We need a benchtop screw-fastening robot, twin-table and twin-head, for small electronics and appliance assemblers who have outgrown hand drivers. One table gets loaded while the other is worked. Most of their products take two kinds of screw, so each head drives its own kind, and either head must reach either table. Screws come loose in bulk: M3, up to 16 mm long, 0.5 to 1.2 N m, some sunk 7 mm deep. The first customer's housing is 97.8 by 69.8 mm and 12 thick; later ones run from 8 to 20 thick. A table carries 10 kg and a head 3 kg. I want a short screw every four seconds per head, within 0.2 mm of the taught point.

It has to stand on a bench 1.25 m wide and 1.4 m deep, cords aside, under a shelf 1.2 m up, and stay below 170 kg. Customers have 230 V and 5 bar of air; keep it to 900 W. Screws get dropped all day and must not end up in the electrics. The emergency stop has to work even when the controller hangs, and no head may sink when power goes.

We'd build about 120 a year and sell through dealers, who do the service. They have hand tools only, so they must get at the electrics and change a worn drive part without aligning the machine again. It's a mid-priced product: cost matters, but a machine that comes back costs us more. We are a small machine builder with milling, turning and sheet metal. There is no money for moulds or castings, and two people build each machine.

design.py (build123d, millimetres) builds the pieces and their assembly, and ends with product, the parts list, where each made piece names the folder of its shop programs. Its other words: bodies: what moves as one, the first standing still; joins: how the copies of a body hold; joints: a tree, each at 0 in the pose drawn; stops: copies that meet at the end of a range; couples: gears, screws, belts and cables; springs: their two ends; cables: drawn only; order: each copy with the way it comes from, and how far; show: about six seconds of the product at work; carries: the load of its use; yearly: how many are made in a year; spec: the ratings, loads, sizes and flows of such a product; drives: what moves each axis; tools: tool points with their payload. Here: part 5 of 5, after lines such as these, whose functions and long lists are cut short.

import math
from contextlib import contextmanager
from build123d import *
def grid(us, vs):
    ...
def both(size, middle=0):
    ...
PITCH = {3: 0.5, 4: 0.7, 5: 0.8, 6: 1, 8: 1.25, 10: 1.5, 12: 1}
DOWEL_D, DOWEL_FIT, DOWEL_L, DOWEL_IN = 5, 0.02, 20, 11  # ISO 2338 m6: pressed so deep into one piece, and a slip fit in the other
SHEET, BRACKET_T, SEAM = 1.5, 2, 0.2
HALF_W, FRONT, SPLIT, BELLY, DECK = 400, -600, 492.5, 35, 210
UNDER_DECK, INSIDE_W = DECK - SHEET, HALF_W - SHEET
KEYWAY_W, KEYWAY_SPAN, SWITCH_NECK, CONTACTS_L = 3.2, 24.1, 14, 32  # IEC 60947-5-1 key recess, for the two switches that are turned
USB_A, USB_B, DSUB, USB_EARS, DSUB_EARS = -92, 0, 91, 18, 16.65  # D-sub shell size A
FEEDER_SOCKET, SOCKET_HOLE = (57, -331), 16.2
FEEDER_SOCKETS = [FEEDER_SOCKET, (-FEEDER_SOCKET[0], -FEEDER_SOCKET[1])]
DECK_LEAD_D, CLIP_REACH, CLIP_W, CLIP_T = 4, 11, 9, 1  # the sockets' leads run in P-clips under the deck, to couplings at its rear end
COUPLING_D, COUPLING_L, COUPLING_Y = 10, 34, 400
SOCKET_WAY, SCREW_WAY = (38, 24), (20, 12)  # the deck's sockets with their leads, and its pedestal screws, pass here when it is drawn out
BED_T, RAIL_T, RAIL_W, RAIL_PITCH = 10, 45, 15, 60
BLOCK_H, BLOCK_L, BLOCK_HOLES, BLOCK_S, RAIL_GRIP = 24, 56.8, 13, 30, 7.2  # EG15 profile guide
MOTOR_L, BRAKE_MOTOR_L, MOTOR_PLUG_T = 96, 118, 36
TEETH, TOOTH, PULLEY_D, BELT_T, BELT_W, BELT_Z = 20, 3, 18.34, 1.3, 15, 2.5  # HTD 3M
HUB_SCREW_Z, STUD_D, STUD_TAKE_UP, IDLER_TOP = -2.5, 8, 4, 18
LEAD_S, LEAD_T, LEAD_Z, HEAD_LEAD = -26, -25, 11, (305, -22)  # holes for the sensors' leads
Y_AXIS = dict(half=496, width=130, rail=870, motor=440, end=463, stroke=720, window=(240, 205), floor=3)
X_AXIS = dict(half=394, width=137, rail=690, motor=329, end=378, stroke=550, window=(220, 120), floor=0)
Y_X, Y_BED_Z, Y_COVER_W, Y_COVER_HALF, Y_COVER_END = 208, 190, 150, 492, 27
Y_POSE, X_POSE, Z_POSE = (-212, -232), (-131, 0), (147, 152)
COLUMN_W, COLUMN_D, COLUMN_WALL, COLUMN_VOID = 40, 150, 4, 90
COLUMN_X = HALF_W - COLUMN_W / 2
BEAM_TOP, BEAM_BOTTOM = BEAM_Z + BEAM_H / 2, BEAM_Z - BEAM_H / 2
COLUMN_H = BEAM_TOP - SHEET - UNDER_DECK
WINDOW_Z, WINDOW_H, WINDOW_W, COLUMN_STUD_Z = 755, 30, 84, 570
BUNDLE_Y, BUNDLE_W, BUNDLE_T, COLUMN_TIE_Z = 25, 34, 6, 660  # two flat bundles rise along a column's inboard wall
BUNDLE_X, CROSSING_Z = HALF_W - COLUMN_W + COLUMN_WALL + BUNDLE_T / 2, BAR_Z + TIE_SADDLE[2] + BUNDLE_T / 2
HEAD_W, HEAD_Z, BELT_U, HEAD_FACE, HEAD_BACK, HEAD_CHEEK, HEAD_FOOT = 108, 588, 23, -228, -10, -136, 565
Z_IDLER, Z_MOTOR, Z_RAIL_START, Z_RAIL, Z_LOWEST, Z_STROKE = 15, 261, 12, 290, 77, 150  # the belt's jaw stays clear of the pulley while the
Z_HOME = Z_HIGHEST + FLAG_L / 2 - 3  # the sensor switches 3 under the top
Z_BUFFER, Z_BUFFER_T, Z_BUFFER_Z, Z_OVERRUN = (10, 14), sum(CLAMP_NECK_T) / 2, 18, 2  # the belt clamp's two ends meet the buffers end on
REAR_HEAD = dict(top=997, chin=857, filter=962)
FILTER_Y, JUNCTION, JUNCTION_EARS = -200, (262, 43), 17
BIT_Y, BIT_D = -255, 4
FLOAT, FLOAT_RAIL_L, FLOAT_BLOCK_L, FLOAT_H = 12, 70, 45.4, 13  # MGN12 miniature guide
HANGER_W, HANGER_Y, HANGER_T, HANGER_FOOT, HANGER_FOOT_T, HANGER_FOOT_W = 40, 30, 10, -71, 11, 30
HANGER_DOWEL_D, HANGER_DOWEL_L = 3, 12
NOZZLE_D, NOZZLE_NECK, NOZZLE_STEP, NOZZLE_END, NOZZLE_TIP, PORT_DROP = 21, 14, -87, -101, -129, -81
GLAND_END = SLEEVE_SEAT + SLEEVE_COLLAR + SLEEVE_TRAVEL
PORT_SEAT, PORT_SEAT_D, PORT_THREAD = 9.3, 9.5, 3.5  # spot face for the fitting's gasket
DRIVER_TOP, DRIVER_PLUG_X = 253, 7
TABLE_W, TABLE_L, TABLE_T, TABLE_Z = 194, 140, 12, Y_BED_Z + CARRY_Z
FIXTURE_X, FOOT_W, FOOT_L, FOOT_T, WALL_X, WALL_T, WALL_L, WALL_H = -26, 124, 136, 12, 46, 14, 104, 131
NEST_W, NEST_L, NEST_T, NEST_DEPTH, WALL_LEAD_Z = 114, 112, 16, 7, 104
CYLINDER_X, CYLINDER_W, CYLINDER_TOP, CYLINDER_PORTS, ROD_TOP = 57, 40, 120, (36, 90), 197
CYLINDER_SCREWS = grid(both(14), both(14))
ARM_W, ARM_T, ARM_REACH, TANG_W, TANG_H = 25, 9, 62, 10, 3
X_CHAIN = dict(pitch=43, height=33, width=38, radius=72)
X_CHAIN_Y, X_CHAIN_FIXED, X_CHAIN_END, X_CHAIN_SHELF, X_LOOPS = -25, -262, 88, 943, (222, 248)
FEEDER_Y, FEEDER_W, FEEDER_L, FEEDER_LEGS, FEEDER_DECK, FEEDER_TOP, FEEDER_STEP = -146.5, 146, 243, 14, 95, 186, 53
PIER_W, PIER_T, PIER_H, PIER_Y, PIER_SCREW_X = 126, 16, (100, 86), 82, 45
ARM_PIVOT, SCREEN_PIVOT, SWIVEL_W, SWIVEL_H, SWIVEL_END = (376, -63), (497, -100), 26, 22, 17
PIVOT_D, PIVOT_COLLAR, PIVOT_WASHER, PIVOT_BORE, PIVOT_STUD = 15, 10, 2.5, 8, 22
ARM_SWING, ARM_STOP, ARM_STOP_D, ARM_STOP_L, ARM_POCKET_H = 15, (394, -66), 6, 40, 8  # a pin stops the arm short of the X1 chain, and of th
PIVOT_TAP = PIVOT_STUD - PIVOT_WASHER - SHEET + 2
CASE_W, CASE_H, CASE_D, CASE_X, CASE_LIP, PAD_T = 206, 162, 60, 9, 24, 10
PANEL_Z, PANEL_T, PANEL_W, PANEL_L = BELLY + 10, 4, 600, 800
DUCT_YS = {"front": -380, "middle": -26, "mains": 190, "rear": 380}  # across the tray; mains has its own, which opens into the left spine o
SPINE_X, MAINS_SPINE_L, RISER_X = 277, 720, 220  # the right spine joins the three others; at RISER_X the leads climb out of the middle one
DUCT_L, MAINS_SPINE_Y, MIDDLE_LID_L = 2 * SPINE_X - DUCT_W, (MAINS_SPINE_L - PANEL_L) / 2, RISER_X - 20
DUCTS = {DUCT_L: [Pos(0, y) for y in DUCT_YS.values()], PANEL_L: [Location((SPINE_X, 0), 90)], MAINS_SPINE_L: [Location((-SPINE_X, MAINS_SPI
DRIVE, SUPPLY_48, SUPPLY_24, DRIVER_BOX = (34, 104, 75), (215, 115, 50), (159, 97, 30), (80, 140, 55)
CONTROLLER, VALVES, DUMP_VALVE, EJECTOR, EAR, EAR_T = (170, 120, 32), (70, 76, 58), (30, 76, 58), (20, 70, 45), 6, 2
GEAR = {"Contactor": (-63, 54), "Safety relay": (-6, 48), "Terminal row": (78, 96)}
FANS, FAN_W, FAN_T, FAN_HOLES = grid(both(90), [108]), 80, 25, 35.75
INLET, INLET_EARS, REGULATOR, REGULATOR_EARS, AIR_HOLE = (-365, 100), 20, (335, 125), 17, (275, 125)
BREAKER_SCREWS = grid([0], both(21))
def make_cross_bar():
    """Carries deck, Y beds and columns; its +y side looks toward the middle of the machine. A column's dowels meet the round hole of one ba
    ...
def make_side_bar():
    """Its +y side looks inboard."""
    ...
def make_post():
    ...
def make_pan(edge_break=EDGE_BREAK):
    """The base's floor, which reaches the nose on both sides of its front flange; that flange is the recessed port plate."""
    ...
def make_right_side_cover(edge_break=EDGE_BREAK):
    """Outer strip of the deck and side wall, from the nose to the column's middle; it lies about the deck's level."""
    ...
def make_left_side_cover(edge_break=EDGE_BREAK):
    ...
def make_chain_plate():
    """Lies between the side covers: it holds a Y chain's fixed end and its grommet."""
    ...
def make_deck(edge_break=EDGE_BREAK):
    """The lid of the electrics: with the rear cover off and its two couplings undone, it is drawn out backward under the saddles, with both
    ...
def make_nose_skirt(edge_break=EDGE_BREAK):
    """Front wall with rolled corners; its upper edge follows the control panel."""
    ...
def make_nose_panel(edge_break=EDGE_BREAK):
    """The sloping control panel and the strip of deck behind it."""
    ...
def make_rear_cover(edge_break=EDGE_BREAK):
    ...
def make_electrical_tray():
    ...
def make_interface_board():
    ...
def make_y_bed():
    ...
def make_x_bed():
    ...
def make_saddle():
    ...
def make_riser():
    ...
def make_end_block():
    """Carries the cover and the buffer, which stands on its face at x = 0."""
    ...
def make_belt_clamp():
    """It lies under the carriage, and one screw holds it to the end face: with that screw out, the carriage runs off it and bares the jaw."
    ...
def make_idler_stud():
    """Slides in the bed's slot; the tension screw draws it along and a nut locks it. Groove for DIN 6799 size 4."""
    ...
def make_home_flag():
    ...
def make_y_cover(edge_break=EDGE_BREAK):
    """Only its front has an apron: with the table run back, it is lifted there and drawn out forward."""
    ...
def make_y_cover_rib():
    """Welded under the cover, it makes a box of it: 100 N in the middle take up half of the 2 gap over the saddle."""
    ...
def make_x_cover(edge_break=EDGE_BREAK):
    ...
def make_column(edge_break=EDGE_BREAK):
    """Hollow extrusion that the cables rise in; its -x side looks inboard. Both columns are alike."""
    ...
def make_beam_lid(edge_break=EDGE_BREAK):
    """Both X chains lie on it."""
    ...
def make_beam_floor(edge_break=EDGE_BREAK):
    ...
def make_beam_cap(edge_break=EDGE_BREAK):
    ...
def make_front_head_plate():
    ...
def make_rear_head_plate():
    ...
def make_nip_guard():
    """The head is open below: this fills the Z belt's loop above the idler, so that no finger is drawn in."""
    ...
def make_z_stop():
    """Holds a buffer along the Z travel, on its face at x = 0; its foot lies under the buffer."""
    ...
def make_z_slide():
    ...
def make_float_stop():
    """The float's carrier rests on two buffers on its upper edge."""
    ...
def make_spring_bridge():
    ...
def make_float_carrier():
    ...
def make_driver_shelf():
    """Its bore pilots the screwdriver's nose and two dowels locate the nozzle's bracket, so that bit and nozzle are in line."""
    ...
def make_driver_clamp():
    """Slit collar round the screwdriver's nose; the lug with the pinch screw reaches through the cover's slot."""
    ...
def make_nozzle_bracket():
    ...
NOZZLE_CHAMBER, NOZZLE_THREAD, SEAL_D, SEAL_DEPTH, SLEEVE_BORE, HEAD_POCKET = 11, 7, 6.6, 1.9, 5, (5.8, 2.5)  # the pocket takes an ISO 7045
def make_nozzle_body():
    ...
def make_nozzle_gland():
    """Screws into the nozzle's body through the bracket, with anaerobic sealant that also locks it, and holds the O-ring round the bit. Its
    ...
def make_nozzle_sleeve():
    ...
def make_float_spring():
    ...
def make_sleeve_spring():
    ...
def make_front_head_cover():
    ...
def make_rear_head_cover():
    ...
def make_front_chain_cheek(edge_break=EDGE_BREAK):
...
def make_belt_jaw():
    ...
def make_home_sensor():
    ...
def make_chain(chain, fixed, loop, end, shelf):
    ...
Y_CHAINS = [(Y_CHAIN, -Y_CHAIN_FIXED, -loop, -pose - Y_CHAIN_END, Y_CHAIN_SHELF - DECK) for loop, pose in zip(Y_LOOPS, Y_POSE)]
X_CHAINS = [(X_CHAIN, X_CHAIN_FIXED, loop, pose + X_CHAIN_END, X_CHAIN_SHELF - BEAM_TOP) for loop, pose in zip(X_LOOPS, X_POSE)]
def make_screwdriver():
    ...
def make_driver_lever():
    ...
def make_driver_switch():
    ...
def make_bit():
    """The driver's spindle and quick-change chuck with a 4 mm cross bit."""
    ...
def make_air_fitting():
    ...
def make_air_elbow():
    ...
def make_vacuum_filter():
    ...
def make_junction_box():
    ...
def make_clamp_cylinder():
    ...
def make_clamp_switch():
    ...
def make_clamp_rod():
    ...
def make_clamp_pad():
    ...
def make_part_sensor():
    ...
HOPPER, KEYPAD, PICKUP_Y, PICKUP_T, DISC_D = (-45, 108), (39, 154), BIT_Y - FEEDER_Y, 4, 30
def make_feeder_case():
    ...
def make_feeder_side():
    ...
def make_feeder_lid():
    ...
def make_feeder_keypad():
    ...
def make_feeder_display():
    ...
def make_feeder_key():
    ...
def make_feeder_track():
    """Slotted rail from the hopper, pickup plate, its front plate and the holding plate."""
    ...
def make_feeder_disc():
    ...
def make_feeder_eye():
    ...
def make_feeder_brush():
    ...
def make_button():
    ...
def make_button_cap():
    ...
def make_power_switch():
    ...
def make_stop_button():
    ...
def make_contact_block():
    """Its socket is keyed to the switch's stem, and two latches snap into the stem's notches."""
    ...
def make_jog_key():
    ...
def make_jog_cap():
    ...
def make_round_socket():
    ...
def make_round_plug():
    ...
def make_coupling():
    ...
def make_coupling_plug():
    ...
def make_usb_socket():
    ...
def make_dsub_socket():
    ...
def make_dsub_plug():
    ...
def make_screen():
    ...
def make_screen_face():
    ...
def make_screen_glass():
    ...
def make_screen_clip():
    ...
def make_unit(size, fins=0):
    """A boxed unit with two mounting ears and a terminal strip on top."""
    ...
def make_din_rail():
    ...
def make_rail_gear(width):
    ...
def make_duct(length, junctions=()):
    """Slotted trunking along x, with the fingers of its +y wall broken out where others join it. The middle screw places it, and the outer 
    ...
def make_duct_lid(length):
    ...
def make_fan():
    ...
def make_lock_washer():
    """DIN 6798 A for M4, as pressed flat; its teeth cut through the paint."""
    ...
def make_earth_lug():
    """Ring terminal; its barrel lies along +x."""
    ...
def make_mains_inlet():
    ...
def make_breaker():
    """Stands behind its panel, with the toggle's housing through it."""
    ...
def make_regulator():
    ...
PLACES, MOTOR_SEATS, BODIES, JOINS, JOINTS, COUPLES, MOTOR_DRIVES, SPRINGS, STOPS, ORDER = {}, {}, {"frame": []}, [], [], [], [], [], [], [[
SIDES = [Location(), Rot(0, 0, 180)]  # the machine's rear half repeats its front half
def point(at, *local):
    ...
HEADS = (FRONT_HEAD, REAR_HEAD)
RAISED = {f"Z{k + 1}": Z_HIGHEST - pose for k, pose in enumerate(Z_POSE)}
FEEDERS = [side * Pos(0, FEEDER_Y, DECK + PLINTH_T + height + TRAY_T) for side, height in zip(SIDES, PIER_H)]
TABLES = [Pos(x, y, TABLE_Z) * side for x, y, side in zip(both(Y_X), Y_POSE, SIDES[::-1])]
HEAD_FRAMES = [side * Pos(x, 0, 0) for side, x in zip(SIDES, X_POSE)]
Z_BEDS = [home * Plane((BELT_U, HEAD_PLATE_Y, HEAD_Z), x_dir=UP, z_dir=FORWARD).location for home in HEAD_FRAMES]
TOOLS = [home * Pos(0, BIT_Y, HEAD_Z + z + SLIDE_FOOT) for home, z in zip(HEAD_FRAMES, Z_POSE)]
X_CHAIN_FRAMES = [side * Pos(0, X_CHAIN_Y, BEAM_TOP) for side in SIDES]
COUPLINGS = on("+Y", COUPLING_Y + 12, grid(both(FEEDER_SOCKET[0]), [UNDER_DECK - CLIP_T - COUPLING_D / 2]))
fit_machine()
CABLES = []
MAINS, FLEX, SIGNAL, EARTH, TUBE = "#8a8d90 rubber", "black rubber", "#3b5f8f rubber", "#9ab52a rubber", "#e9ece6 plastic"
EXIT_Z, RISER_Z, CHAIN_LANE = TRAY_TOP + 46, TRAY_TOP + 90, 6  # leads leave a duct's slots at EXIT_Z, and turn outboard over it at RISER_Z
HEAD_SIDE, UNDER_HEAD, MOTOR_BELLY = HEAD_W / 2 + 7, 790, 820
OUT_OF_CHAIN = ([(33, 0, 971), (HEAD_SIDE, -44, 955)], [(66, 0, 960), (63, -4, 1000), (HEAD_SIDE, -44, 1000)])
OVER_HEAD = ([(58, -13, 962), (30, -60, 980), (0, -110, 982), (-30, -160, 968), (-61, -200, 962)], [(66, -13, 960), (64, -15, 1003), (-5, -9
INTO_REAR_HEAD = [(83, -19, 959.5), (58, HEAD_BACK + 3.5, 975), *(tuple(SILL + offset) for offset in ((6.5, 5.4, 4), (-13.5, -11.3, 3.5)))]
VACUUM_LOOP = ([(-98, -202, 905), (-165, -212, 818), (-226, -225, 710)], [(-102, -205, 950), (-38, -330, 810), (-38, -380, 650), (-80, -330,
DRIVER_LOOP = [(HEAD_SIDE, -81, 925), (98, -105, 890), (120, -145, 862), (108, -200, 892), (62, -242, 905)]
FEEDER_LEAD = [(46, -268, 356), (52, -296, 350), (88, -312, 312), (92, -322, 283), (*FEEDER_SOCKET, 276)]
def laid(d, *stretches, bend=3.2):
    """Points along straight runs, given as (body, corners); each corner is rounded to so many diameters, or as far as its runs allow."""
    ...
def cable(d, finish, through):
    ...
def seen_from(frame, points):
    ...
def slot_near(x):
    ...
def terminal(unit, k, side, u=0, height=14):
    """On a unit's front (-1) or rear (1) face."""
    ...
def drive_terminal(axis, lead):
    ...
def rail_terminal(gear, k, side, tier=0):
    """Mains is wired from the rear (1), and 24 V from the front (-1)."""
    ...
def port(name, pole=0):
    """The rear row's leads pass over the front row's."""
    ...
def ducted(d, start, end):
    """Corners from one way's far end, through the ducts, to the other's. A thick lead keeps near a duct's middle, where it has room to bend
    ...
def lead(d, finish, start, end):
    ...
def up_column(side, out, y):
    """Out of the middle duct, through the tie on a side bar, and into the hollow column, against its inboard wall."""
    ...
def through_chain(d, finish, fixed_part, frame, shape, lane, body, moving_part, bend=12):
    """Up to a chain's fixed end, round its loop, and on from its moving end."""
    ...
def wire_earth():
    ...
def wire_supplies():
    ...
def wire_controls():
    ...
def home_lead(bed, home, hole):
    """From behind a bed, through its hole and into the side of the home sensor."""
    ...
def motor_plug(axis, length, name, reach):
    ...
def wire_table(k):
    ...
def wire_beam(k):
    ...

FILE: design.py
def wire_feeder(k):
    """From the board to a coupling at the deck's rear end, on under the deck to its socket, and from the plug to the feeder."""
    side, (u, v), coupling = SIDES[k], FEEDER_SOCKETS[k], COUPLINGS[1 - k]
    front, back = seen_from(coupling, [(0, 0, s) for s in both(COUPLING_L)])
    knee, tail, dip = back[1] + 18, DECK - 10, UNDER_DECK - SOCKET_WAY[1] + DECK_LEAD_D / 2 + 0.5
    lead(DECK_LEAD_D, SIGNAL, port(f"feeder {k + 1}"), [(slot_near(u), knee, EXIT_Z), (u, knee, back[2]), back])
    clipped = [(u, y, UNDER_DECK - CLIP_T - DECK_LEAD_D / 2) for y in (v + 40, front[1] - 30)] if k == 0 else []
    cable(DECK_LEAD_D, SIGNAL, laid(DECK_LEAD_D, ("frame", [(u, v, tail), (u, v, dip), (u, v + 18, dip), *clipped, (u, front[1] - 8, front[2]), front])))
    x, y = FEEDER_SOCKET
    drop = PIER_H[0] - PIER_H[k]
    spiral = [(u, v, z - drop * (z - 276) / 80) for u, v, z in FEEDER_LEAD]
    cable(6, FLEX, laid(6, ("frame", seen_from(side, [*spiral, (x, y, DECK + 40)])), bend=20))


def wire_head(k):
    axis, lift, floating, head, home, bed, tool = f"X{k + 1}", f"Z{k + 1}", f"float {k + 1}", HEADS[k], HEAD_FRAMES[k], Z_BEDS[k], TOOLS[k]

    def to_head(d, finish, start, lane, *onward, bend=12):
        y = X_CHAIN_Y + lane * CHAIN_LANE
        slant = [(-BUNDLE_X, y, WINDOW_Z - 9), (-316.5, y, BEAM_TOP + X_CHAIN["height"] / 2)]
        through_chain(d, finish, ducted(d, start, up_column(SIDES[k], -1, y) + seen_from(SIDES[k], slant)), X_CHAIN_FRAMES[k], X_CHAINS[k], lane * CHAIN_LANE, axis, onward, bend)

    def beside_head(lane):
        return seen_from(home, [(x, X_CHAIN_Y + lane * CHAIN_LANE + y, z) for x, y, z in OUT_OF_CHAIN[k]])

    def under_head(lane, *onward):
        *bend, last = beside_head(lane)
        inside = (onward[0][0], last[1])
        return axis, [*bend, last, (*last[:2], MOTOR_BELLY), (*last[:2], UNDER_HEAD), (*inside, UNDER_HEAD), (*inside, MOTOR_BELLY), *onward]

    for name, d, lane in (("power", 6, 0), ("encoder", 5, 1)):
        plug = motor_plug(lift, BRAKE_MOTOR_L, name, 30)
        if (head, name) == (REAR_HEAD, "encoder"):
            to_head(d, FLEX, drive_terminal(lift, name), lane, (axis, seen_from(home, INTO_REAR_HEAD) + plug), bend=3.2)
        else:
            to_head(d, FLEX, drive_terminal(lift, name), lane, under_head(lane, *plug))
    s, t = JUNCTION
    to_head(4, FLEX, port(f"head {k + 1}"), -1, under_head(-1, *seen_from(bed, [(s, t + 4, -BED_T - 46), (s, t + 4, -BED_T - 26)])))
    brake = motor_plug(lift, BRAKE_MOTOR_L, "brake", 30)
    cable(3, FLEX, laid(3, (axis, [*seen_from(bed, [(Z_MOTOR, t + 10, -BED_T - 13), (Z_MOTOR, MOTOR_PLUG_T + 30, -BED_T - 13)]), *brake])))
    junction = seen_from(bed, [(s + JUNCTION_EARS - 4, t, -BED_T - 20), (HEAD_LEAD[0], t, -BED_T - 20)])
    cable(3, FLEX, laid(3, (axis, junction + home_lead(bed, Z_HOME, HEAD_LEAD))))

    lead(6, MAINS, rail_terminal("Contactor", 2 * k, 1), terminal("Driver controller", k, 1, 0, 24))
    lead(4, SIGNAL, port(f"driver {k + 1}"), terminal("Driver controller", k, -1, 0, 24))
    plug = seen_from(tool, [(DRIVER_PLUG_X + 5, 0, DRIVER_TOP + 90), (DRIVER_PLUG_X, 0, DRIVER_TOP + 46)])
    to_head(6, FLEX, terminal("Driver controller", k, -1, 24 - 48 * k, 24), -2, (axis, beside_head(-2) + seen_from(home, DRIVER_LOOP)), (floating, plug))

    lead(6, TUBE, terminal("Valve bank", 0, 1, 24 * k - 12, 20), terminal("Ejector", k, 1, 0, 12))
    lead(3, SIGNAL, port(f"vacuum {k + 1}"), terminal("Ejector", k, 1, 0, 30))
    cheek, z = -HEAD_W / 2, head["filter"]
    to_head(6, TUBE, terminal("Ejector", k, 1, 0, 21), 2, (axis, seen_from(home, [*OVER_HEAD[k], (cheek - 7, FILTER_Y, z + 15)])))
    fitting = seen_from(tool, [(x, 0, PORT_DROP) for x in (VACUUM_LOOP[k][-1][0], -PORT_SEAT - 22, -PORT_SEAT - 13)])
    cable(6, TUBE, laid(6, (axis, seen_from(home, [(cheek - 19, FILTER_Y, z), (cheek - 30, FILTER_Y, z), *VACUUM_LOOP[k]])), (floating, fitting), bend=40))


def wire_machine():
    wire_earth()
    wire_supplies()
    wire_controls()
    for k in (0, 1):
        wire_table(k)
        wire_beam(k)
        wire_feeder(k)
        wire_head(k)


wire_machine()


# ---------------------------------------------------------------- parts list

ALUMINIUM, STEEL, STAINLESS, PHENOLIC = "aluminium 6061-T6", "steel DC01", "stainless steel 303", "phenolic laminate"
PAINT, ORANGE, BLACK, RED, GREEN = "#d4d6d0 paint", "#b9621f plastic", "black plastic", "#c42630 plastic", "#1fc443 plastic"


def thread(male, d, start, end, pitch=None):
    return {"male": male, "d": d, "pitch": pitch or PITCH[d], "from": list(start), "to": list(end)}


def tapped(d, points, z0, z1, pitch=None):
    return [thread(False, d, (*p, z0), (*p, z1), pitch) for p in points]


def threaded(d, points, z0, z1, pitch=None):
    return [thread(True, d, (*p, z0), (*p, z1), pitch) for p in points]


def made(material, finish, *names):
    return {name: {"folder": name.lower().replace(" ", "_"), "material": material, "finish": finish} for name in names}


def bought(name, finish, grams=None, threads=None, material=None):
    return {key: value for key, value in dict(bought=name, finish=finish, grams=grams, threads=threads, material=material).items() if value}


MADE = {
    **made(ALUMINIUM, "aluminium", "Cross bar", "Side bar", "Post", "Y bed", "X bed", "Saddle", "Riser", "End block", "Belt clamp", "Front head plate", "Rear head plate", "Z stop", "Z slide", "Float stop",
           "Spring bridge", "Float carrier", "Driver shelf", "Driver clamp", "Nozzle bracket", "Table", "Feeder tray", "Screen arm", "Screen pad"),
    **made("aluminium 6063-T6", "aluminium", "Column"),
    **made("aluminium 5052-H32", "aluminium", "Electrical tray"),
    **made(STEEL, PAINT, "Pan", "Right side cover", "Left side cover", "Chain plate", "Deck", "Nose skirt", "Nose panel", "Rear cover", "Beam lid", "Beam floor", "Beam cap", "Front head cover", "Rear head cover",
           "Front chain cheek", "Front tube cheek", "Rear chain cheek", "Rear tube cheek", "Screen case", "Screen side", "Screen back", "Y cover rib"),
    **made("mild steel S235", PAINT, "Y cover", "X cover", "Screen stiffener"),
    **made(STEEL, "zinc steel", "Home flag", "X chain bracket", "Y chain bracket"),
    **made(STAINLESS, "stainless steel", "Nozzle body", "Nozzle gland", "Pivot pin"),
    **made("stainless steel 420", "stainless steel", "Nozzle sleeve"),
    **made("alloy steel 42CrMo4", "blackened steel", "Idler stud"),
    **made("steel C45", "nickel", "Clamp arm"),
    **made("spring steel", "steel", "Float spring", "Sleeve spring"),
    **made(PHENOLIC, ORANGE, "Fixture foot", "Fixture wall", "Fixture nest", "Pedestal foot", "Front pedestal wall", "Rear pedestal wall"),
    **made("acetal (POM)", BLACK, "Corner block", "Nip guard"),
    **made("PA12", PAINT, "Jog box", "Jog lid", "Cord clamp"),
    **made("FR4", "green plastic", "Interface board"),
}
AXIS = [(0, 0)]
MADE["Nozzle body"]["threads"] = tapped(12, AXIS, HANGER_FOOT, HANGER_FOOT - NOZZLE_THREAD)
MADE["Nozzle gland"]["threads"] = threaded(12, AXIS, GLAND_END, HANGER_FOOT + 2)
MADE["Pivot pin"]["threads"] = threaded(12, AXIS, -PIVOT_STUD, -2)
MADE["Screen pad"]["threads"] = tapped(12, AXIS, PAD_T, 0)
MADE["Column"]["threads"] = tapped(12, [(ARM_PIVOT[0] - COLUMN_X, ARM_PIVOT[1])], COLUMN_H, COLUMN_H - PIVOT_TAP)

GUIDE, MINI_GUIDE = "linear guide EGR15U rail with EGH15CA blocks", "linear guide MGN12H, 70 long"
STEPPER, BRAKED = "closed-loop stepper motor NEMA 23, 2 N m, 4 A, 1000-line encoder", "closed-loop stepper motor NEMA 23, 1.2 N m, 3 A, encoder, 24 V power-off brake 2 N m"
IDLER, CYLINDER = "idler pulley HTD 3M 20T with two 695 bearings", "rotary clamp air cylinder, bore 25, 90 degrees (one turning right, for Y1, and one left, for Y2), clamping stroke 20, with reed switch 24 V"
DRIVER, FEEDER = "inline electric screwdriver with geared DC motor 30 V 60 W, 0.3 to 1.6 N m, clutch shut-off, with bit", "automatic screw feeder M1 to M5, rotary pickup, 24 V 10 W"
BUTTON, KEY, HMI = "push button 22 mm 24 V, two closing contacts", "push button 16 mm 24 V", "touch screen 6 inch 24 V 5 W with mounting clips"
BOUGHT = {
    **{f"Rail {length}": bought(GUIDE, "steel", round(1.25 * length)) for length in (Y_AXIS["rail"], X_AXIS["rail"], Z_RAIL)},
    "Rail block": bought(GUIDE, "steel", 150, tapped(4, grid(both(BLOCK_HOLES), both(BLOCK_HOLES)), BLOCK_H, BLOCK_H - 6)),
    "Float rail": bought(MINI_GUIDE, "stainless steel", 45),
    "Float block": bought(MINI_GUIDE, "stainless steel", 54, tapped(3, grid(both(10), both(10)), FLOAT_H, FLOAT_H - 3.5)),
    "Motor": bought(STEPPER, "blackened steel", 900),
    "Motor rotor": bought(STEPPER, "steel", 240),
    "Brake motor": bought(BRAKED, "blackened steel", 950),
    "Brake motor rotor": bought(BRAKED, "steel", 200),
    "Pulley": bought("timing pulley HTD 3M 20T, 15 wide, bore 8", "aluminium", 14, [thread(False, 4, (9, 0, HUB_SCREW_Z), (4, 0, HUB_SCREW_Z))]),
    "Idler": bought(IDLER, "aluminium", 6),
    "Idler bearings": bought(IDLER, "steel", 6),
    **{f"{axis} belt": bought(f"open-ended timing belt HTD 3M-15, steel-corded polyurethane, cut to {2 * centres + TEETH * TOOTH}", "black rubber", material="TPU") for axis, centres in BELT_CENTRES.items()},
    "Belt jaw": bought("toothed belt clamp plate HTD 3M", "aluminium", 10),
    "Home sensor": bought("slotted photoelectric sensor 24 V NPN", BLACK, 3),
    "Buffer": bought("polyurethane rubber buffer 16 x 40, 90 Shore A, with M5 stud", "black rubber", 12, threaded(5, AXIS, 0, -8)),
    "Z buffer": bought("polyurethane rubber buffer 10 x 14, 90 Shore A, with M4 stud", "black rubber", 2, threaded(4, AXIS, 0, -8)),
    **{f"{axis} chain": bought(f"cable drag chain {size} with end brackets and tie combs", "#26282b plastic", material="PA6-GF30")
       for axis, size in (("Y1", "15 x 20 R50"), ("Y2", "15 x 20 R50"), ("X1", "28 x 32 R72"), ("X2", "28 x 32 R72"))},
    "Screwdriver": bought(DRIVER, "#22252a plastic", 560, threaded(16, [(DRIVER_PLUG_X, 0)], DRIVER_TOP + 8, DRIVER_TOP + 14, 1)),
    "Bit": bought(DRIVER, "blackened steel", 44),
    "Driver lever": bought(DRIVER, "#a3202c plastic", 10),
    "Driver switch": bought(DRIVER, "#a3202c plastic", 5),
    "Air fitting": bought("push-in fitting M5 with gasket, tube 6", "chrome", 9, threaded(5, AXIS, 0, -PORT_THREAD)),
    "Air elbow": bought("push-in elbow M5, tube 4, with throttle", BLACK, 5, threaded(5, AXIS, 0, -4)),
    "Vacuum filter": bought("inline vacuum filter, tube 6, with M5 stud", "white plastic", 6, threaded(5, AXIS, 0, -4)),
    "Junction box": bought("sensor junction box 24 V, 2 ports", BLACK, 20),
    "Clamp cylinder": bought(CYLINDER, "aluminium", 430, tapped(5, CYLINDER_SCREWS, 0, 12) + [thread(False, 5, (CYLINDER_W / 2, 0, z), (CYLINDER_W / 2 - 6, 0, z)) for z in CYLINDER_PORTS]),
    "Clamp rod": bought(CYLINDER, "chrome", 130, tapped(8, AXIS, ROD_TOP + TANG_H, ROD_TOP + TANG_H - 14)),
    "Clamp switch": bought(CYLINDER, BLACK, 3),
    "Clamp pad": bought("polyurethane pressure pad 22 x 22 with M4 stud", "#b8382c rubber", 5, threaded(4, AXIS, 0, -7)),
    "Part sensor": bought("reflex sensor M6, 24 V NPN", "stainless steel", 4, threaded(6, AXIS, 0, -22)),
    "Feeder case": bought(FEEDER, "#b9c6cc paint", 2500),
    "Feeder side": bought(FEEDER, "#3c3f42 paint", 250),
    "Feeder lid": bought(FEEDER, "#8d9194 plastic", 50),
    "Feeder track": bought(FEEDER, "stainless steel", 250),
    "Feeder disc": bought(FEEDER, "chrome", 16),
    "Feeder brush": bought(FEEDER, BLACK, 15),
    "Feeder light barrier": bought(FEEDER, BLACK, 2),
    "Feeder keypad": bought(FEEDER, "#2458b4 plastic", 2),
    "Feeder display": bought(FEEDER, "#7d8388 plastic"),
    "Feeder key": bought(FEEDER, "white plastic"),
    "Push button": bought(BUTTON, "aluminium", 25, threaded(22, AXIS, 0, -14, 1)),
    "Green cap": bought(BUTTON, GREEN),
    "Red cap": bought(BUTTON, RED),
    "Yellow cap": bought(BUTTON, "#e8a11a plastic"),
    "Panel nut M22": bought("panel nut M22 x 1", "zinc steel", threads=tapped(22, AXIS, 0, 4, 1)),
    "Panel nut M16": bought("panel nut M16 x 1", "zinc steel", threads=tapped(16, AXIS, 0, 3, 1)),
    "Power switch": bought("rotary switch head 22 mm, keyed, 250 V 10 A", "#24262a plastic", 25, threaded(22, AXIS, -SHEET, -SWITCH_NECK, 1)),
    "Stop button": bought("emergency stop mushroom head 22 mm, keyed, twist release", RED, 30, threaded(22, AXIS, -SHEET, -SWITCH_NECK, 1)),
    **{f"{name} contacts": bought(f"latch-on contact block 22 mm, two {kind} contacts, 250 V 10 A, with terminal cover IP20", BLACK, 40, material="PA6") for name, kind in (("Switch", "closing"), ("Stop", "opening"))},
    "Jog key": bought(KEY, BLACK, 5, threaded(16, AXIS, 0, -KEY_DEPTH, 1)),
    "Jog key cap": bought(KEY, GREEN),
    "Round socket": bought("panel socket GX16, 5 poles", "chrome", 12, threaded(16, AXIS, 0, -10, 1) + threaded(16, AXIS, 2, 8, 1)),
    "Round plug": bought("cable plug GX16, 5 poles, keyed", "chrome", 20, tapped(16, AXIS, 0, 6, 1)),
    "Coupling": bought("in-line cable socket M8, 5 poles, keyed, 3 A", BLACK, 8, tapped(8, AXIS, 0, -7, 1)),
    "Coupling plug": bought("cable plug M8, 5 poles, keyed, 3 A", BLACK, 8, threaded(8, AXIS, 0, -6, 1)),
    "USB socket": bought("panel socket USB-B", "steel", 15, tapped(3, grid(both(USB_EARS), [0]), 0, 8)),
    "D-sub socket": bought("panel socket D-sub 15 with jack posts", "steel", 10, threaded(3, grid(both(DSUB_EARS), [0]), 0, -6) + tapped(3, grid(both(DSUB_EARS), [0]), 7, 2)),
    "D-sub plug": bought("cable plug D-sub 15 with thumb screws", BLACK, 30, threaded(3, grid(both(DSUB_EARS), [0]), 0, -4)),
    "Touch screen": bought(HMI, "#6d7376 plastic", 480),
    "Screen face": bought(HMI, "#343c48 plastic", 7),
    "Screen glass": bought(HMI, "#4b4a4e plastic", 12),
    "Screen clip": bought(HMI, BLACK, 10),
    "Stepper drive": bought("closed-loop stepper drive 24 to 50 V, 7 A peak", "black paint", 280),
    "Supply 48 V": bought("power supply 230 V to 48 V 12.5 A 600 W with fuse", "aluminium", 1300),
    "Supply 24 V": bought("power supply 230 V to 24 V 6.5 A 150 W with fuse", "aluminium", 480),
    "Driver controller": bought("screwdriver controller 230 V to 30 V 2 A with start and torque signals", "black paint", 650),
    "Motion controller": bought("motion controller, 6 axes, 24 V 10 W", "#3a4a5c paint", 550),
    "Valve bank": bought("valve bank, two 5/2 and two 3/2 solenoid valves 24 V 2 W", "aluminium", 480),
    "Dump valve": bought("3/2 solenoid dump valve G1/4, vents without current, 24 V 2 W, with spool switch and silencer", "aluminium", 220),
    "Ejector": bought("vacuum ejector with vacuum switch 24 V", BLACK, 90),
    **{f"Duct {length}": bought(f"slotted wiring duct 40 x 60, cut to {length}", "grey plastic", material="PVC") for length in DUCTS},
    **{f"Duct lid {length}": bought(f"lid for wiring duct 40, cut to {length}", "grey plastic", material="PVC") for length in (MIDDLE_LID_L, DUCT_L // 2, MAINS_SPINE_L, PANEL_L)},
    "DIN rail": bought("mounting rail 35 x 7.5", "zinc steel", 105),
    "Breaker": bought("panel circuit breaker 2 poles 230 V 10 A with threaded inserts", BLACK, 130, tapped(3, BREAKER_SCREWS, 0, 6)),
    "Contactor": bought("contactor 4 poles 25 A with mirror contact, coil 24 V", "white plastic", 300),
    "Safety relay": bought("safety relay 24 V, two channels, monitored reset, three outputs 6 A", "yellow plastic", 180),
    "Terminal row": bought("terminal blocks 2.5 mm2, 24 A, 16 ways", "grey plastic", 220),
    "Fan": bought("fan 80 x 25, 24 V 2 W", BLACK, 80, tapped(4, grid(both(FAN_HOLES), both(FAN_HOLES)), 0, FAN_T)),
    "Mains inlet": bought("mains inlet IEC C14 250 V 10 A with fuse, filter and threaded inserts", BLACK, 70, tapped(3, grid(both(INLET_EARS), [0]), 0, 5)),
    "Earth lug": bought("ring cable lug M4, 1.5 mm2, for the earth stud", "brass", 1),
    "Lock washer": bought("serrated lock washer DIN 6798 A M4", "zinc steel"),
    "Air regulator": bought("air filter regulator G1/4 with gauge, 0.5 MPa", "#44474a paint", 280, tapped(4, grid(both(REGULATOR_EARS), [0]), 0, 10)),
    "Foot": bought("machine foot 50 with M10 stud", "black rubber", 90, threaded(10, AXIS, 0, 20)),
    "Hole plug": bought("snap-in hole plug 16", "#d4d6d0 plastic", material="PA6"),
    "Grommet": bought("grommet 20, bore 15", "black rubber", material="rubber"),
    "Table grommet": bought("closed grommet 20, membrane pierced for two tubes 4 and two leads 2.5", "black rubber", material="rubber"),
    "Lead bush": bought("rubber bush 7 x 10 with collar, bore 3, slit", "black rubber", material="rubber"),
    **{name: bought("grommet strip for 1.5 sheet, cut to length", "black rubber", material="rubber") for name in ("Edge grommet", "Edge strip")},
    **{name: {**bought(f"cable tie 3 x {length}", "white plastic", material="PA6"), "flexible": True} for name, length in (("Cable tie", 100), ("Bundle tie", 150), ("Chain tie", 200))},
    "Tie saddle": bought("screw-on saddle for cable ties, M4", "white plastic", material="PA6"),
    **{f"P-clip {d}": bought(f"cable clip (P-clip) {d}, for M4", "white plastic", material="PA6") for d in (DECK_LEAD_D, COUPLING_D)},
    **{f"Serrated washer M{m}": bought(f"safety washer M{m}, serrated on both faces, for socket screws", "zinc steel") for m in SERRATED_WASHERS},
    "Spring washer": bought("conical spring washer DIN 6796 M8", "zinc steel"),
    "Small washer": bought("small washer ISO 7092 M4", "stainless steel"),
    "Thick washer": bought("thick washer DIN 7349 M6", "zinc steel"),
    "Dry bush": bought("dry bush ISO 3547 8 x 10 x 10, steel-backed PTFE", "steel"),
    "Thrust washer": bought("thrust washer 15 x 22 x 1, acetal", "white plastic", material="acetal (POM)"),
    "Retaining ring": {**bought("retaining ring DIN 471 15 x 1", "blackened steel", material="spring steel"), "flexible": True},
    "Friction screw M4x5": bought("set screw M4 x 5 with nylon tip and locking patch", "blackened steel", threads=threaded(4, AXIS, 0, -5)),
}
STANDARDS = {"Screw": "ISO4762", "Button screw": "ISO7380", "Set screw": "ISO4026", "Bolt": "ISO4017", "Nut": "ISO4032", "Washer": "ISO7089", "Dowel": "ISO2338",
             "Thin nut": "ISO4035", "Clinch nut": "CLINCH", "Clinch stud": "STUD", "Standoff": "STANDOFF", "Tapping screw": "TAPPING"}
HARDWARE = {
    **{name: bought(f"{STANDARDS[kind]} {size}", "zinc steel" if kind in ("Screw", "Button screw") else None) for name in PLACES for kind, _, size in [name.rpartition(" ")] if kind in STANDARDS},
    "E-clip": {"bought": "DIN6799 4"},
    "O-ring": {"bought": "ORING 4x1.5"},
}


def placed(piece, shape):
    return [at * shape for at in PLACES[piece]]


if __name__ == "__main__":
    assembly = Compound(children=[
        *placed("Pan", make_pan()),  # Pan
        *placed("Electrical tray", make_electrical_tray()),  # Electrical tray
        *placed("Interface board", make_interface_board()),  # Interface board
        *placed("Side bar", make_side_bar()),  # Side bar
        *placed("Post", make_post()),  # Post
        *placed("Cross bar", make_cross_bar()),  # Cross bar
        *placed("Chain plate", make_chain_plate()),  # Chain plate
        *placed("Column", make_column()),  # Column
        *placed("Deck", make_deck()),  # Deck
        *placed("Right side cover", make_right_side_cover()),  # Right side cover
        *placed("Left side cover", make_left_side_cover()),  # Left side cover
        *placed("Y bed", make_y_bed()),  # Y bed
        *placed("Idler stud", make_idler_stud()),  # Idler stud
        *placed("Saddle", make_saddle()),  # Saddle
        *placed("Belt clamp", make_belt_clamp()),  # Belt clamp
        *placed("Home flag", make_home_flag()),  # Home flag
        *placed("End block", make_end_block()),  # End block
        *placed("Nose skirt", make_nose_skirt()),  # Nose skirt
        *placed("Nose panel", make_nose_panel()),  # Nose panel
        *placed("Rear cover", make_rear_cover()),  # Rear cover
        *placed("Y cover", make_y_cover()),  # Y cover
        *placed("Y cover rib", make_y_cover_rib()),  # Y cover rib
        *placed("Riser", make_riser()),  # Riser
        *placed("Table", make_table()),  # Table
        *placed("Y chain bracket", make_y_chain_bracket()),  # Y chain bracket
        *placed("Fixture foot", make_fixture_foot()),  # Fixture foot
        *placed("Fixture wall", make_fixture_wall()),  # Fixture wall
        *placed("Fixture nest", make_fixture_nest()),  # Fixture nest
        *placed("Clamp arm", make_clamp_arm()),  # Clamp arm
        *placed("Pedestal foot", make_pedestal_foot()),  # Pedestal foot
        *placed("Front pedestal wall", make_front_pedestal_wall()),  # Front pedestal wall
        *placed("Feeder tray", make_feeder_tray()),  # Feeder tray
        *placed("Corner block", make_corner_block()),  # Corner block
        *placed("Rear pedestal wall", make_rear_pedestal_wall()),  # Rear pedestal wall
        *placed("X bed", make_x_bed()),  # X bed
        *placed("X cover", make_x_cover()),  # X cover
        *placed("Beam floor", make_beam_floor()),  # Beam floor
        *placed("Beam lid", make_beam_lid()),  # Beam lid
        *placed("Beam cap", make_beam_cap()),  # Beam cap
        *placed("Front head plate", make_front_head_plate()),  # Front head plate
        *placed("Nip guard", make_nip_guard()),  # Nip guard
        *placed("Z stop", make_z_stop()),  # Z stop
        *placed("Z slide", make_z_slide()),  # Z slide
        *placed("Float stop", make_float_stop()),  # Float stop
        *placed("Spring bridge", make_spring_bridge()),  # Spring bridge
        *placed("Float carrier", make_float_carrier()),  # Float carrier
        *placed("Float spring", make_float_spring()),  # Float spring
        *placed("Front head cover", make_front_head_cover()),  # Front head cover
        *placed("Front chain cheek", make_front_chain_cheek()),  # Front chain cheek
        *placed("Front tube cheek", make_front_tube_cheek()),  # Front tube cheek
        *placed("X chain bracket", make_x_chain_bracket()),  # X chain bracket
        *placed("Driver shelf", make_driver_shelf()),  # Driver shelf
        *placed("Nozzle bracket", make_nozzle_bracket()),  # Nozzle bracket
        *placed("Driver clamp", make_driver_clamp()),  # Driver clamp
        *placed("Nozzle body", make_nozzle_body()),  # Nozzle body
        *placed("Nozzle sleeve", make_nozzle_sleeve()),  # Nozzle sleeve
        *placed("Sleeve spring", make_sleeve_spring()),  # Sleeve spring
        *placed("Nozzle gland", make_nozzle_gland()),  # Nozzle gland
        *placed("Rear head plate", make_rear_head_plate()),  # Rear head plate
        *placed("Rear head cover", make_rear_head_cover()),  # Rear head cover
        *placed("Rear chain cheek", make_rear_chain_cheek()),  # Rear chain cheek
        *placed("Rear tube cheek", make_rear_tube_cheek()),  # Rear tube cheek
        *placed("Pivot pin", make_pivot_pin()),  # Pivot pin
        *placed("Screen arm", make_screen_arm()),  # Screen arm
        *placed("Screen case", make_screen_case()),  # Screen case
        *placed("Screen stiffener", make_screen_stiffener()),  # Screen stiffener
        *placed("Screen side", make_screen_side()),  # Screen side
        *placed("Screen pad", make_screen_pad()),  # Screen pad
        *placed("Screen back", make_screen_back()),  # Screen back
        *placed("Jog box", make_jog_box()),  # Jog box
        *placed("Cord clamp", make_cord_clamp()),  # Cord clamp
        *placed("Jog lid", make_jog_lid()),  # Jog lid
        *placed("Lock washer", make_lock_washer()),  # Lock washer
        *placed("Earth lug", make_earth_lug()),  # Earth lug
        *placed("USB socket", make_usb_socket()),  # USB socket
        *placed("D-sub socket", make_dsub_socket()),  # D-sub socket
        *placed("Stepper drive", make_unit(DRIVE, fins=8)),  # Stepper drive
        *placed("Supply 48 V", make_unit(SUPPLY_48)),  # Supply 48 V
        *placed("Supply 24 V", make_unit(SUPPLY_24)),  # Supply 24 V
        *placed("Driver controller", make_unit(DRIVER_BOX)),  # Driver controller
        *placed("Motion controller", make_unit(CONTROLLER)),  # Motion controller
        *placed("Valve bank", make_unit(VALVES)),  # Valve bank
        *placed("Dump valve", make_unit(DUMP_VALVE)),  # Dump valve
        *placed("Ejector", make_unit(EJECTOR)),  # Ejector
        *placed("DIN rail", make_din_rail()),  # DIN rail
        *placed("Duct 514", make_duct(DUCT_L)),  # Duct 514
        *placed("Duct 720", make_duct(MAINS_SPINE_L, [MAINS_SPINE_Y - DUCT_YS["mains"]])),  # Duct 720
        *placed("Duct 800", make_duct(PANEL_L, [y for name, y in DUCT_YS.items() if name != "mains"])),  # Duct 800
        *placed("Duct lid 200", make_duct_lid(MIDDLE_LID_L)),  # Duct lid 200
        *placed("Duct lid 257", make_duct_lid(DUCT_L / 2)),  # Duct lid 257
        *placed("Duct lid 720", make_duct_lid(MAINS_SPINE_L)),  # Duct lid 720
        *placed("Duct lid 800", make_duct_lid(PANEL_L)),  # Duct lid 800
        *placed("Breaker", make_breaker()),  # Breaker
        *placed("Contactor", make_rail_gear(GEAR["Contactor"][1])),  # Contactor
        *placed("Safety relay", make_rail_gear(GEAR["Safety relay"][1])),  # Safety relay
        *placed("Terminal row", make_rail_gear(GEAR["Terminal row"][1])),  # Terminal row
        *placed("Grommet", make_grommet()),  # Grommet
        *placed("Table grommet", make_table_grommet()),  # Table grommet
        *placed("Lead bush", make_lead_bush()),  # Lead bush
        *placed("Foot", make_foot()),  # Foot
        *placed("Round socket", make_round_socket()),  # Round socket

        *placed("Panel nut M16", make_nut(16)),  # Panel nut M16
        *placed("Hole plug", make_hole_plug()),  # Hole plug
        *placed("Rail 870", make_rail(Y_AXIS["rail"])),  # Rail 870
        *placed("Rail block", make_rail_block()),  # Rail block
        *placed("Motor", make_motor(MOTOR_L)),  # Motor
        *placed("Motor rotor", make_rotor()),  # Motor rotor
        *placed("Pulley", make_pulley()),  # Pulley
        *placed("Idler", make_idler()),  # Idler
        *placed("Idler bearings", make_idler_bearings()),  # Idler bearings
        *placed("Y belt", make_belt(BELT_CENTRES["Y"])),  # Y belt
        *placed("Home sensor", make_home_sensor()),  # Home sensor
        *placed("Belt jaw", make_belt_jaw()),  # Belt jaw
        *placed("Buffer", make_buffer(16, 40, 5)),  # Buffer
        *placed("Push button", make_button()),  # Push button
        *placed("Green cap", make_button_cap()),  # Green cap
        *placed("Panel nut M22", make_nut(22)),  # Panel nut M22
        *placed("Red cap", make_button_cap()),  # Red cap
        *placed("Yellow cap", make_button_cap()),  # Yellow cap
        *placed("Power switch", make_power_switch()),  # Power switch
        *placed("Switch contacts", make_contact_block()),  # Switch contacts
        *placed("Stop button", make_stop_button()),  # Stop button
        *placed("Stop contacts", make_contact_block()),  # Stop contacts
        *placed("Fan", make_fan()),  # Fan
        *placed("Mains inlet", make_mains_inlet()),  # Mains inlet
        *placed("Air regulator", make_regulator()),  # Air regulator
        *placed("Clamp cylinder", make_clamp_cylinder()),  # Clamp cylinder
        *placed("Clamp rod", make_clamp_rod()),  # Clamp rod
        *placed("Clamp switch", make_clamp_switch()),  # Clamp switch
        *placed("Air elbow", make_air_elbow()),  # Air elbow
        *placed("Part sensor", make_part_sensor()),  # Part sensor
        *placed("Clamp pad", make_clamp_pad()),  # Clamp pad
        *placed("Y1 chain", make_chain(*Y_CHAINS[0])),  # Y1 chain
        *placed("Feeder case", make_feeder_case()),  # Feeder case
        *placed("Feeder side", make_feeder_side()),  # Feeder side
        *placed("Feeder lid", make_feeder_lid()),  # Feeder lid
        *placed("Feeder track", make_feeder_track()),  # Feeder track
        *placed("Feeder disc", make_feeder_disc()),  # Feeder disc
        *placed("Feeder brush", make_feeder_brush()),  # Feeder brush
        *placed("Feeder light barrier", make_feeder_eye()),  # Feeder light barrier
        *placed("Feeder keypad", make_feeder_keypad()),  # Feeder keypad
        *placed("Feeder display", make_feeder_display()),  # Feeder display
        *placed("Feeder key", make_feeder_key()),  # Feeder key
        *placed("Round plug", make_round_plug()),  # Round plug
        *placed("Y2 chain", make_chain(*Y_CHAINS[1])),  # Y2 chain
        *placed("Rail 690", make_rail(X_AXIS["rail"])),  # Rail 690
        *placed("X belt", make_belt(BELT_CENTRES["X"])),  # X belt
        *placed("Edge grommet", make_edge_grommet()),  # Edge grommet
        *placed("Junction box", make_junction_box()),  # Junction box
        *placed("Brake motor", make_motor(BRAKE_MOTOR_L)),  # Brake motor
        *placed("Brake motor rotor", make_rotor()),  # Brake motor rotor
        *placed("Z belt", make_belt(BELT_CENTRES["Z"])),  # Z belt
        *placed("Z buffer", make_buffer(*Z_BUFFER, 4)),  # Z buffer
        *placed("Float rail", make_float_rail()),  # Float rail
        *placed("Float block", make_float_block()),  # Float block
        *placed("Vacuum filter", make_vacuum_filter()),  # Vacuum filter
        *placed("Air fitting", make_air_fitting()),  # Air fitting
        *placed("Screwdriver", make_screwdriver()),  # Screwdriver
        *placed("Bit", make_bit()),  # Bit
        *placed("Driver lever", make_driver_lever()),  # Driver lever
        *placed("Driver switch", make_driver_switch()),  # Driver switch
        *placed("X1 chain", make_chain(*X_CHAINS[0])),  # X1 chain
        *placed("Rail 290", make_rail(Z_RAIL)),  # Rail 290
        *placed("Edge strip", make_edge_strip()),  # Edge strip
        *placed("Cable tie", make_cable_tie()),  # Cable tie
        *placed("Dry bush", make_dry_bush()),  # Dry bush
        *placed("Thrust washer", make_thrust_washer()),  # Thrust washer
        *placed("Retaining ring", make_retaining_ring()),  # Retaining ring
        *placed("X2 chain", make_chain(*X_CHAINS[1])),  # X2 chain
        *placed("Touch screen", make_screen()),  # Touch screen
        *placed("Screen face", make_screen_face()),  # Screen face
        *placed("Screen glass", make_screen_glass()),  # Screen glass
        *placed("Screen clip", make_screen_clip()),  # Screen clip
        *placed("Jog key", make_jog_key()),  # Jog key
        *placed("Jog key cap", make_jog_cap()),  # Jog key cap
        *placed("D-sub plug", make_dsub_plug()),  # D-sub plug
        *placed("Coupling", make_coupling()),  # Coupling
        *placed("Coupling plug", make_coupling_plug()),  # Coupling plug
        *placed("P-clip 4", make_p_clip(DECK_LEAD_D)),  # P-clip 4
        *placed("P-clip 10", make_p_clip(COUPLING_D)),  # P-clip 10
        *placed("Tie saddle", make_tie_saddle()),  # Tie saddle
        *placed("Bundle tie", make_bundle_tie(BUNDLE_W, COLUMN_WALL + BUNDLE_T, 1)),  # Bundle tie
        *placed("Chain tie", make_bundle_tie(X_CHAIN["width"], 30, 4)),  # Chain tie
        *placed("Bolt M5x40", make_hex_bolt(5, 40)),  # Bolt M5x40
        *placed("Bolt M5x50", make_hex_bolt(5, 50)),  # Bolt M5x50
        *placed("Button screw M3x6", make_button_screw(3, 6)),  # Button screw M3x6
        *placed("Button screw M3x8", make_button_screw(3, 8)),  # Button screw M3x8
        *placed("Button screw M4x6", make_button_screw(4, 6)),  # Button screw M4x6
        *placed("Button screw M4x8", make_button_screw(4, 8)),  # Button screw M4x8
        *placed("Button screw M4x12", make_button_screw(4, 12)),  # Button screw M4x12
        *placed("Clinch nut M4", make_clinch_nut(4)),  # Clinch nut M4
        *placed("Clinch nut M5", make_clinch_nut(5)),  # Clinch nut M5
        *placed("Clinch stud M4x16", make_clinch_stud(4, 16)),  # Clinch stud M4x16
        *placed("Dowel 3x12", make_dowel(HANGER_DOWEL_D, HANGER_DOWEL_L)),  # Dowel 3x12
        *placed("Dowel 5x20", make_dowel(DOWEL_D, DOWEL_L)),  # Dowel 5x20
        *placed("Dowel 5x40", make_dowel(DOWEL_D, 40)),  # Dowel 5x40
        *placed("Dowel 6x40", make_dowel(ARM_STOP_D, ARM_STOP_L)),  # Dowel 6x40
        *placed("E-clip", make_e_clip()),  # E-clip
        *placed("Friction screw M4x5", make_set_screw(4, 5)),  # Friction screw M4x5
        *placed("Nut M3", make_nut(3)),  # Nut M3
        *placed("Nut M4", make_nut(4)),  # Nut M4
        *placed("Nut M6", make_nut(6)),  # Nut M6
        *placed("O-ring", make_o_ring()),  # O-ring
        *placed("Screw M3x8", make_cap_screw(3, 8)),  # Screw M3x8
        *placed("Screw M3x12", make_cap_screw(3, 12)),  # Screw M3x12
        *placed("Screw M3x20", make_cap_screw(3, 20)),  # Screw M3x20
        *placed("Screw M4x10", make_cap_screw(4, 10)),  # Screw M4x10
        *placed("Screw M4x12", make_cap_screw(4, 12)),  # Screw M4x12
        *placed("Screw M4x16", make_cap_screw(4, 16)),  # Screw M4x16
        *placed("Screw M4x20", make_cap_screw(4, 20)),  # Screw M4x20
        *placed("Screw M4x55", make_cap_screw(4, 55)),  # Screw M4x55
        *placed("Screw M5x12", make_cap_screw(5, 12)),  # Screw M5x12
        *placed("Screw M5x16", make_cap_screw(5, 16)),  # Screw M5x16
        *placed("Screw M5x20", make_cap_screw(5, 20)),  # Screw M5x20
        *placed("Screw M5x25", make_cap_screw(5, 25)),  # Screw M5x25
        *placed("Screw M5x35", make_cap_screw(5, 35)),  # Screw M5x35
        *placed("Screw M5x40", make_cap_screw(5, 40)),  # Screw M5x40
        *placed("Screw M5x50", make_cap_screw(5, 50)),  # Screw M5x50
        *placed("Screw M6x20", make_cap_screw(6, 20)),  # Screw M6x20
        *placed("Screw M8x20", make_cap_screw(8, 20)),  # Screw M8x20
        *placed("Screw M8x45", make_cap_screw(8, 45)),  # Screw M8x45
        *placed("Screw M8x55", make_cap_screw(8, 55)),  # Screw M8x55
        *placed("Screw M8x70", make_cap_screw(8, 70)),  # Screw M8x70
        *placed("Serrated washer M5", make_washer(5, SERRATED_WASHERS)),  # Serrated washer M5
        *placed("Serrated washer M6", make_washer(6, SERRATED_WASHERS)),  # Serrated washer M6
        *placed("Serrated washer M8", make_washer(8, SERRATED_WASHERS)),  # Serrated washer M8
        *placed("Set screw M4x5", make_set_screw(4, 5)),  # Set screw M4x5
        *placed("Small washer", make_washer(4, SMALL_WASHERS)),  # Small washer
        *placed("Spring washer", make_washer(8, SPRING_WASHERS)),  # Spring washer
        *placed("Standoff M3x12", make_standoff(3, 12)),  # Standoff M3x12
        *placed("Standoff M4x10", make_standoff(4, 10)),  # Standoff M4x10
        *placed("Tapping screw 2.9x13", make_tapping_screw(13)),  # Tapping screw 2.9x13
        *placed("Tapping screw 2.9x19", make_tapping_screw(19)),  # Tapping screw 2.9x19
        *placed("Thick washer", make_washer(6, THICK_WASHERS)),  # Thick washer
        *placed("Thin nut M6", make_nut(6, THIN_NUTS)),  # Thin nut M6
        *placed("Thin nut M12x1", make_nut(12, THIN_NUTS)),  # Thin nut M12x1
        *placed("Washer M5", make_washer(5)),  # Washer M5
        *placed("Washer M12", make_washer(12)),  # Washer M12
    ])


def stand(x1, y1, x2, y2):
    """Joint values that bring the heads to these x, and the tables to these y."""
    return {"X1": x1 - X_POSE[0], "Y1": y1 - Y_POSE[0], "X2": -x2 - X_POSE[1], "Y2": y2 - Y_POSE[1]}


def tips_at(*heights):
    return {f"Z{k + 1}": z - point(TOOLS[k], 0, 0, NOZZLE_TIP)[2] for k, z in enumerate(heights)}


def turns(n):
    return {"spindle 1": 360 * n, "spindle 2": 360 * n}


AT_FEEDERS = tips_at(*(feeder.position.Z + FEEDER_DECK + PICKUP_T + 0.5 for feeder in FEEDERS))
NEST_FLOOR = TABLE_T + FOOT_T + WALL_H + NEST_T - NEST_DEPTH
AT_WORK = tips_at(*[TABLE_Z + NEST_FLOOR + 1] * 2)
SCREW_X, SCREW_Y = Y_X + FIXTURE_X - 40, -BIT_Y - 28
SHOW = [
    ({**RAISED, "clamp 1": 90, "clamp 2": 90}, 0.5),
    (stand(0, -SCREW_Y, 0, SCREW_Y), 1),
    ({**AT_FEEDERS, **turns(1)}, 0.35),
    (RAISED, 0.3),
    (stand(-SCREW_X, -SCREW_Y, SCREW_X, SCREW_Y), 0.45),
    ({**AT_WORK, **turns(7)}, 0.6),
    (RAISED, 0.35),
    (stand(0, -SCREW_Y, 0, SCREW_Y), 0.45),
    ({**AT_FEEDERS, **turns(8)}, 0.35),
    (RAISED, 0.3),
    (stand(-SCREW_X, -SCREW_Y - 56, SCREW_X, SCREW_Y + 56), 0.45),
    ({**AT_WORK, **turns(14)}, 0.6),
    (RAISED, 0.35),
    (stand(X_POSE[0], Y_POSE[0], X_POSE[1], Y_POSE[1]), 1.1),
    ({"clamp 1": 0, "clamp 2": 0}, 0.5),
]

product = {
    "name": "Twin-table screw-fastening robot",
    "yearly": 120,
    "pieces": {**MADE, **BOUGHT, **HARDWARE},
    "bodies": BODIES,
    "joins": JOINS,
    "joints": sorted(JOINTS, key=lambda j: list(BODIES).index(j["on"])),
    "stops": STOPS,
    "couples": COUPLES,
    "springs": SPRINGS,
    "drives": MOTOR_DRIVES,
    # A head's 3 kg is what its Z slide is rated to carry; the sleeve itself holds only a screw
    "tools": [*({"on": f"Nozzle sleeve-{k + 1}", "at": point(TOOLS[k], 0, 0, NOZZLE_TIP), "payload_kg": 3} for k in (0, 1)),
              *({"on": f"Fixture nest-{k + 1}", "at": point(TABLES[k], FIXTURE_X, 0, NEST_FLOOR), "payload_kg": 10} for k in (0, 1))],
    "carries": [{"on": [f"Fixture nest-{k}"], "newtons": 330} for k in (1, 2)],  # workpiece, clamp and the bit's thrust
    # Rails
    #   230 V, 10 A: fused inlet, breaker (in the rear cover), power switch, terminal row; earth on its own stud in the pan
    #   Earth bonds: by wire to the rear cover, the nose and the frame; by serrated washers from the side bars to every cross bar,
    #     and from these to the deck, the chain plates, the Y beds, the columns and the X beds; and from the pan to the side covers
    #   230 V behind the contactor: the 48 V supply and both screwdriver controllers
    #   48 V, 12.5 A: six stepper drives, each by 2 x 1.5 mm2
    #   24 V, 6.5 A, always on: motion controller and screen, safety relay, interface board, two fans (each by its own lead from the terminal row)
    #   24 V behind the safety relay, 0.9 A: by the board's port "stop relay" to both brakes, the four valves and the dump valve
    #   30 V, 2 A, twice: from each screwdriver controller up a column and through an X chain to its screwdriver
    # All leads in the base lie in slotted ducts, mains in its own; they are tied on the side bars and again at the top of each column
    # Feeders: from the board's ports "feeder 1" and "feeder 2" to two couplings at the deck's rear end, and on under the deck to its sockets
    # Motors and encoders: each of X1, X2, Y1, Y2, Z1, Z2 has its drive, a 4 x 0.75 mm2 power cable (4 A) and a screened encoder cable;
    #   Y in the base, X up a column, Z up a column and through an X chain. Step, direction and alarm run between controller and drive
    # Interface board, inputs: five panel buttons, X and Y home sensors, part sensors and clamps closed (Y chains), vacuum switches, feeders ready, torque reached, air on
    # Interface board, outputs: two clamp valves, two vacuum valves, screwdrivers run
    # Interface board, plugs: supply JST VH; stop relay, dump valve and valves Micro-Fit of 2, 4 and 5 pins; all others JST XH, with one pin-out for each pin count
    # Brakes and Z home sensors: from the board's ports "head 1" and "head 2" through the X chains to each head's junction box; a brake closes without current
    # Stop button: two opening contacts to the safety relay. Its outputs drop the contactor, cut the 24 V of brakes and valves, and tell the controller:
    #   drives and screwdrivers lose power, both brakes close and the dump valve vents the clamps, whatever the controller does
    # Restart: only by the Reset button's second contact, in series with the contactor's mirror contact
    # Air, 0.5 MPa: regulator, dump valve, valve bank, clamp cylinders (Y chains), ejectors, and vacuum through the X chains and filters to the nozzles
    "cables": CABLES,
    "order": ORDER[0],
    "show": [{"move": move, "seconds": seconds} for move, seconds in SHOW],
    "spec": {
        "grams": 130000,
        "volts": 230,
        "watts": 900,
        # The 0.6 bar are vacuum, which holds a screw's head in the sleeve
        "flows": [{"of": "air", "bar": 0.6, "in": point(tool, 2.2, 0, NOZZLE_TIP + 1), "out": point(tool, -PORT_SEAT - 10, 0, PORT_DROP), "bore": 2} for tool in TOOLS],
    },
}
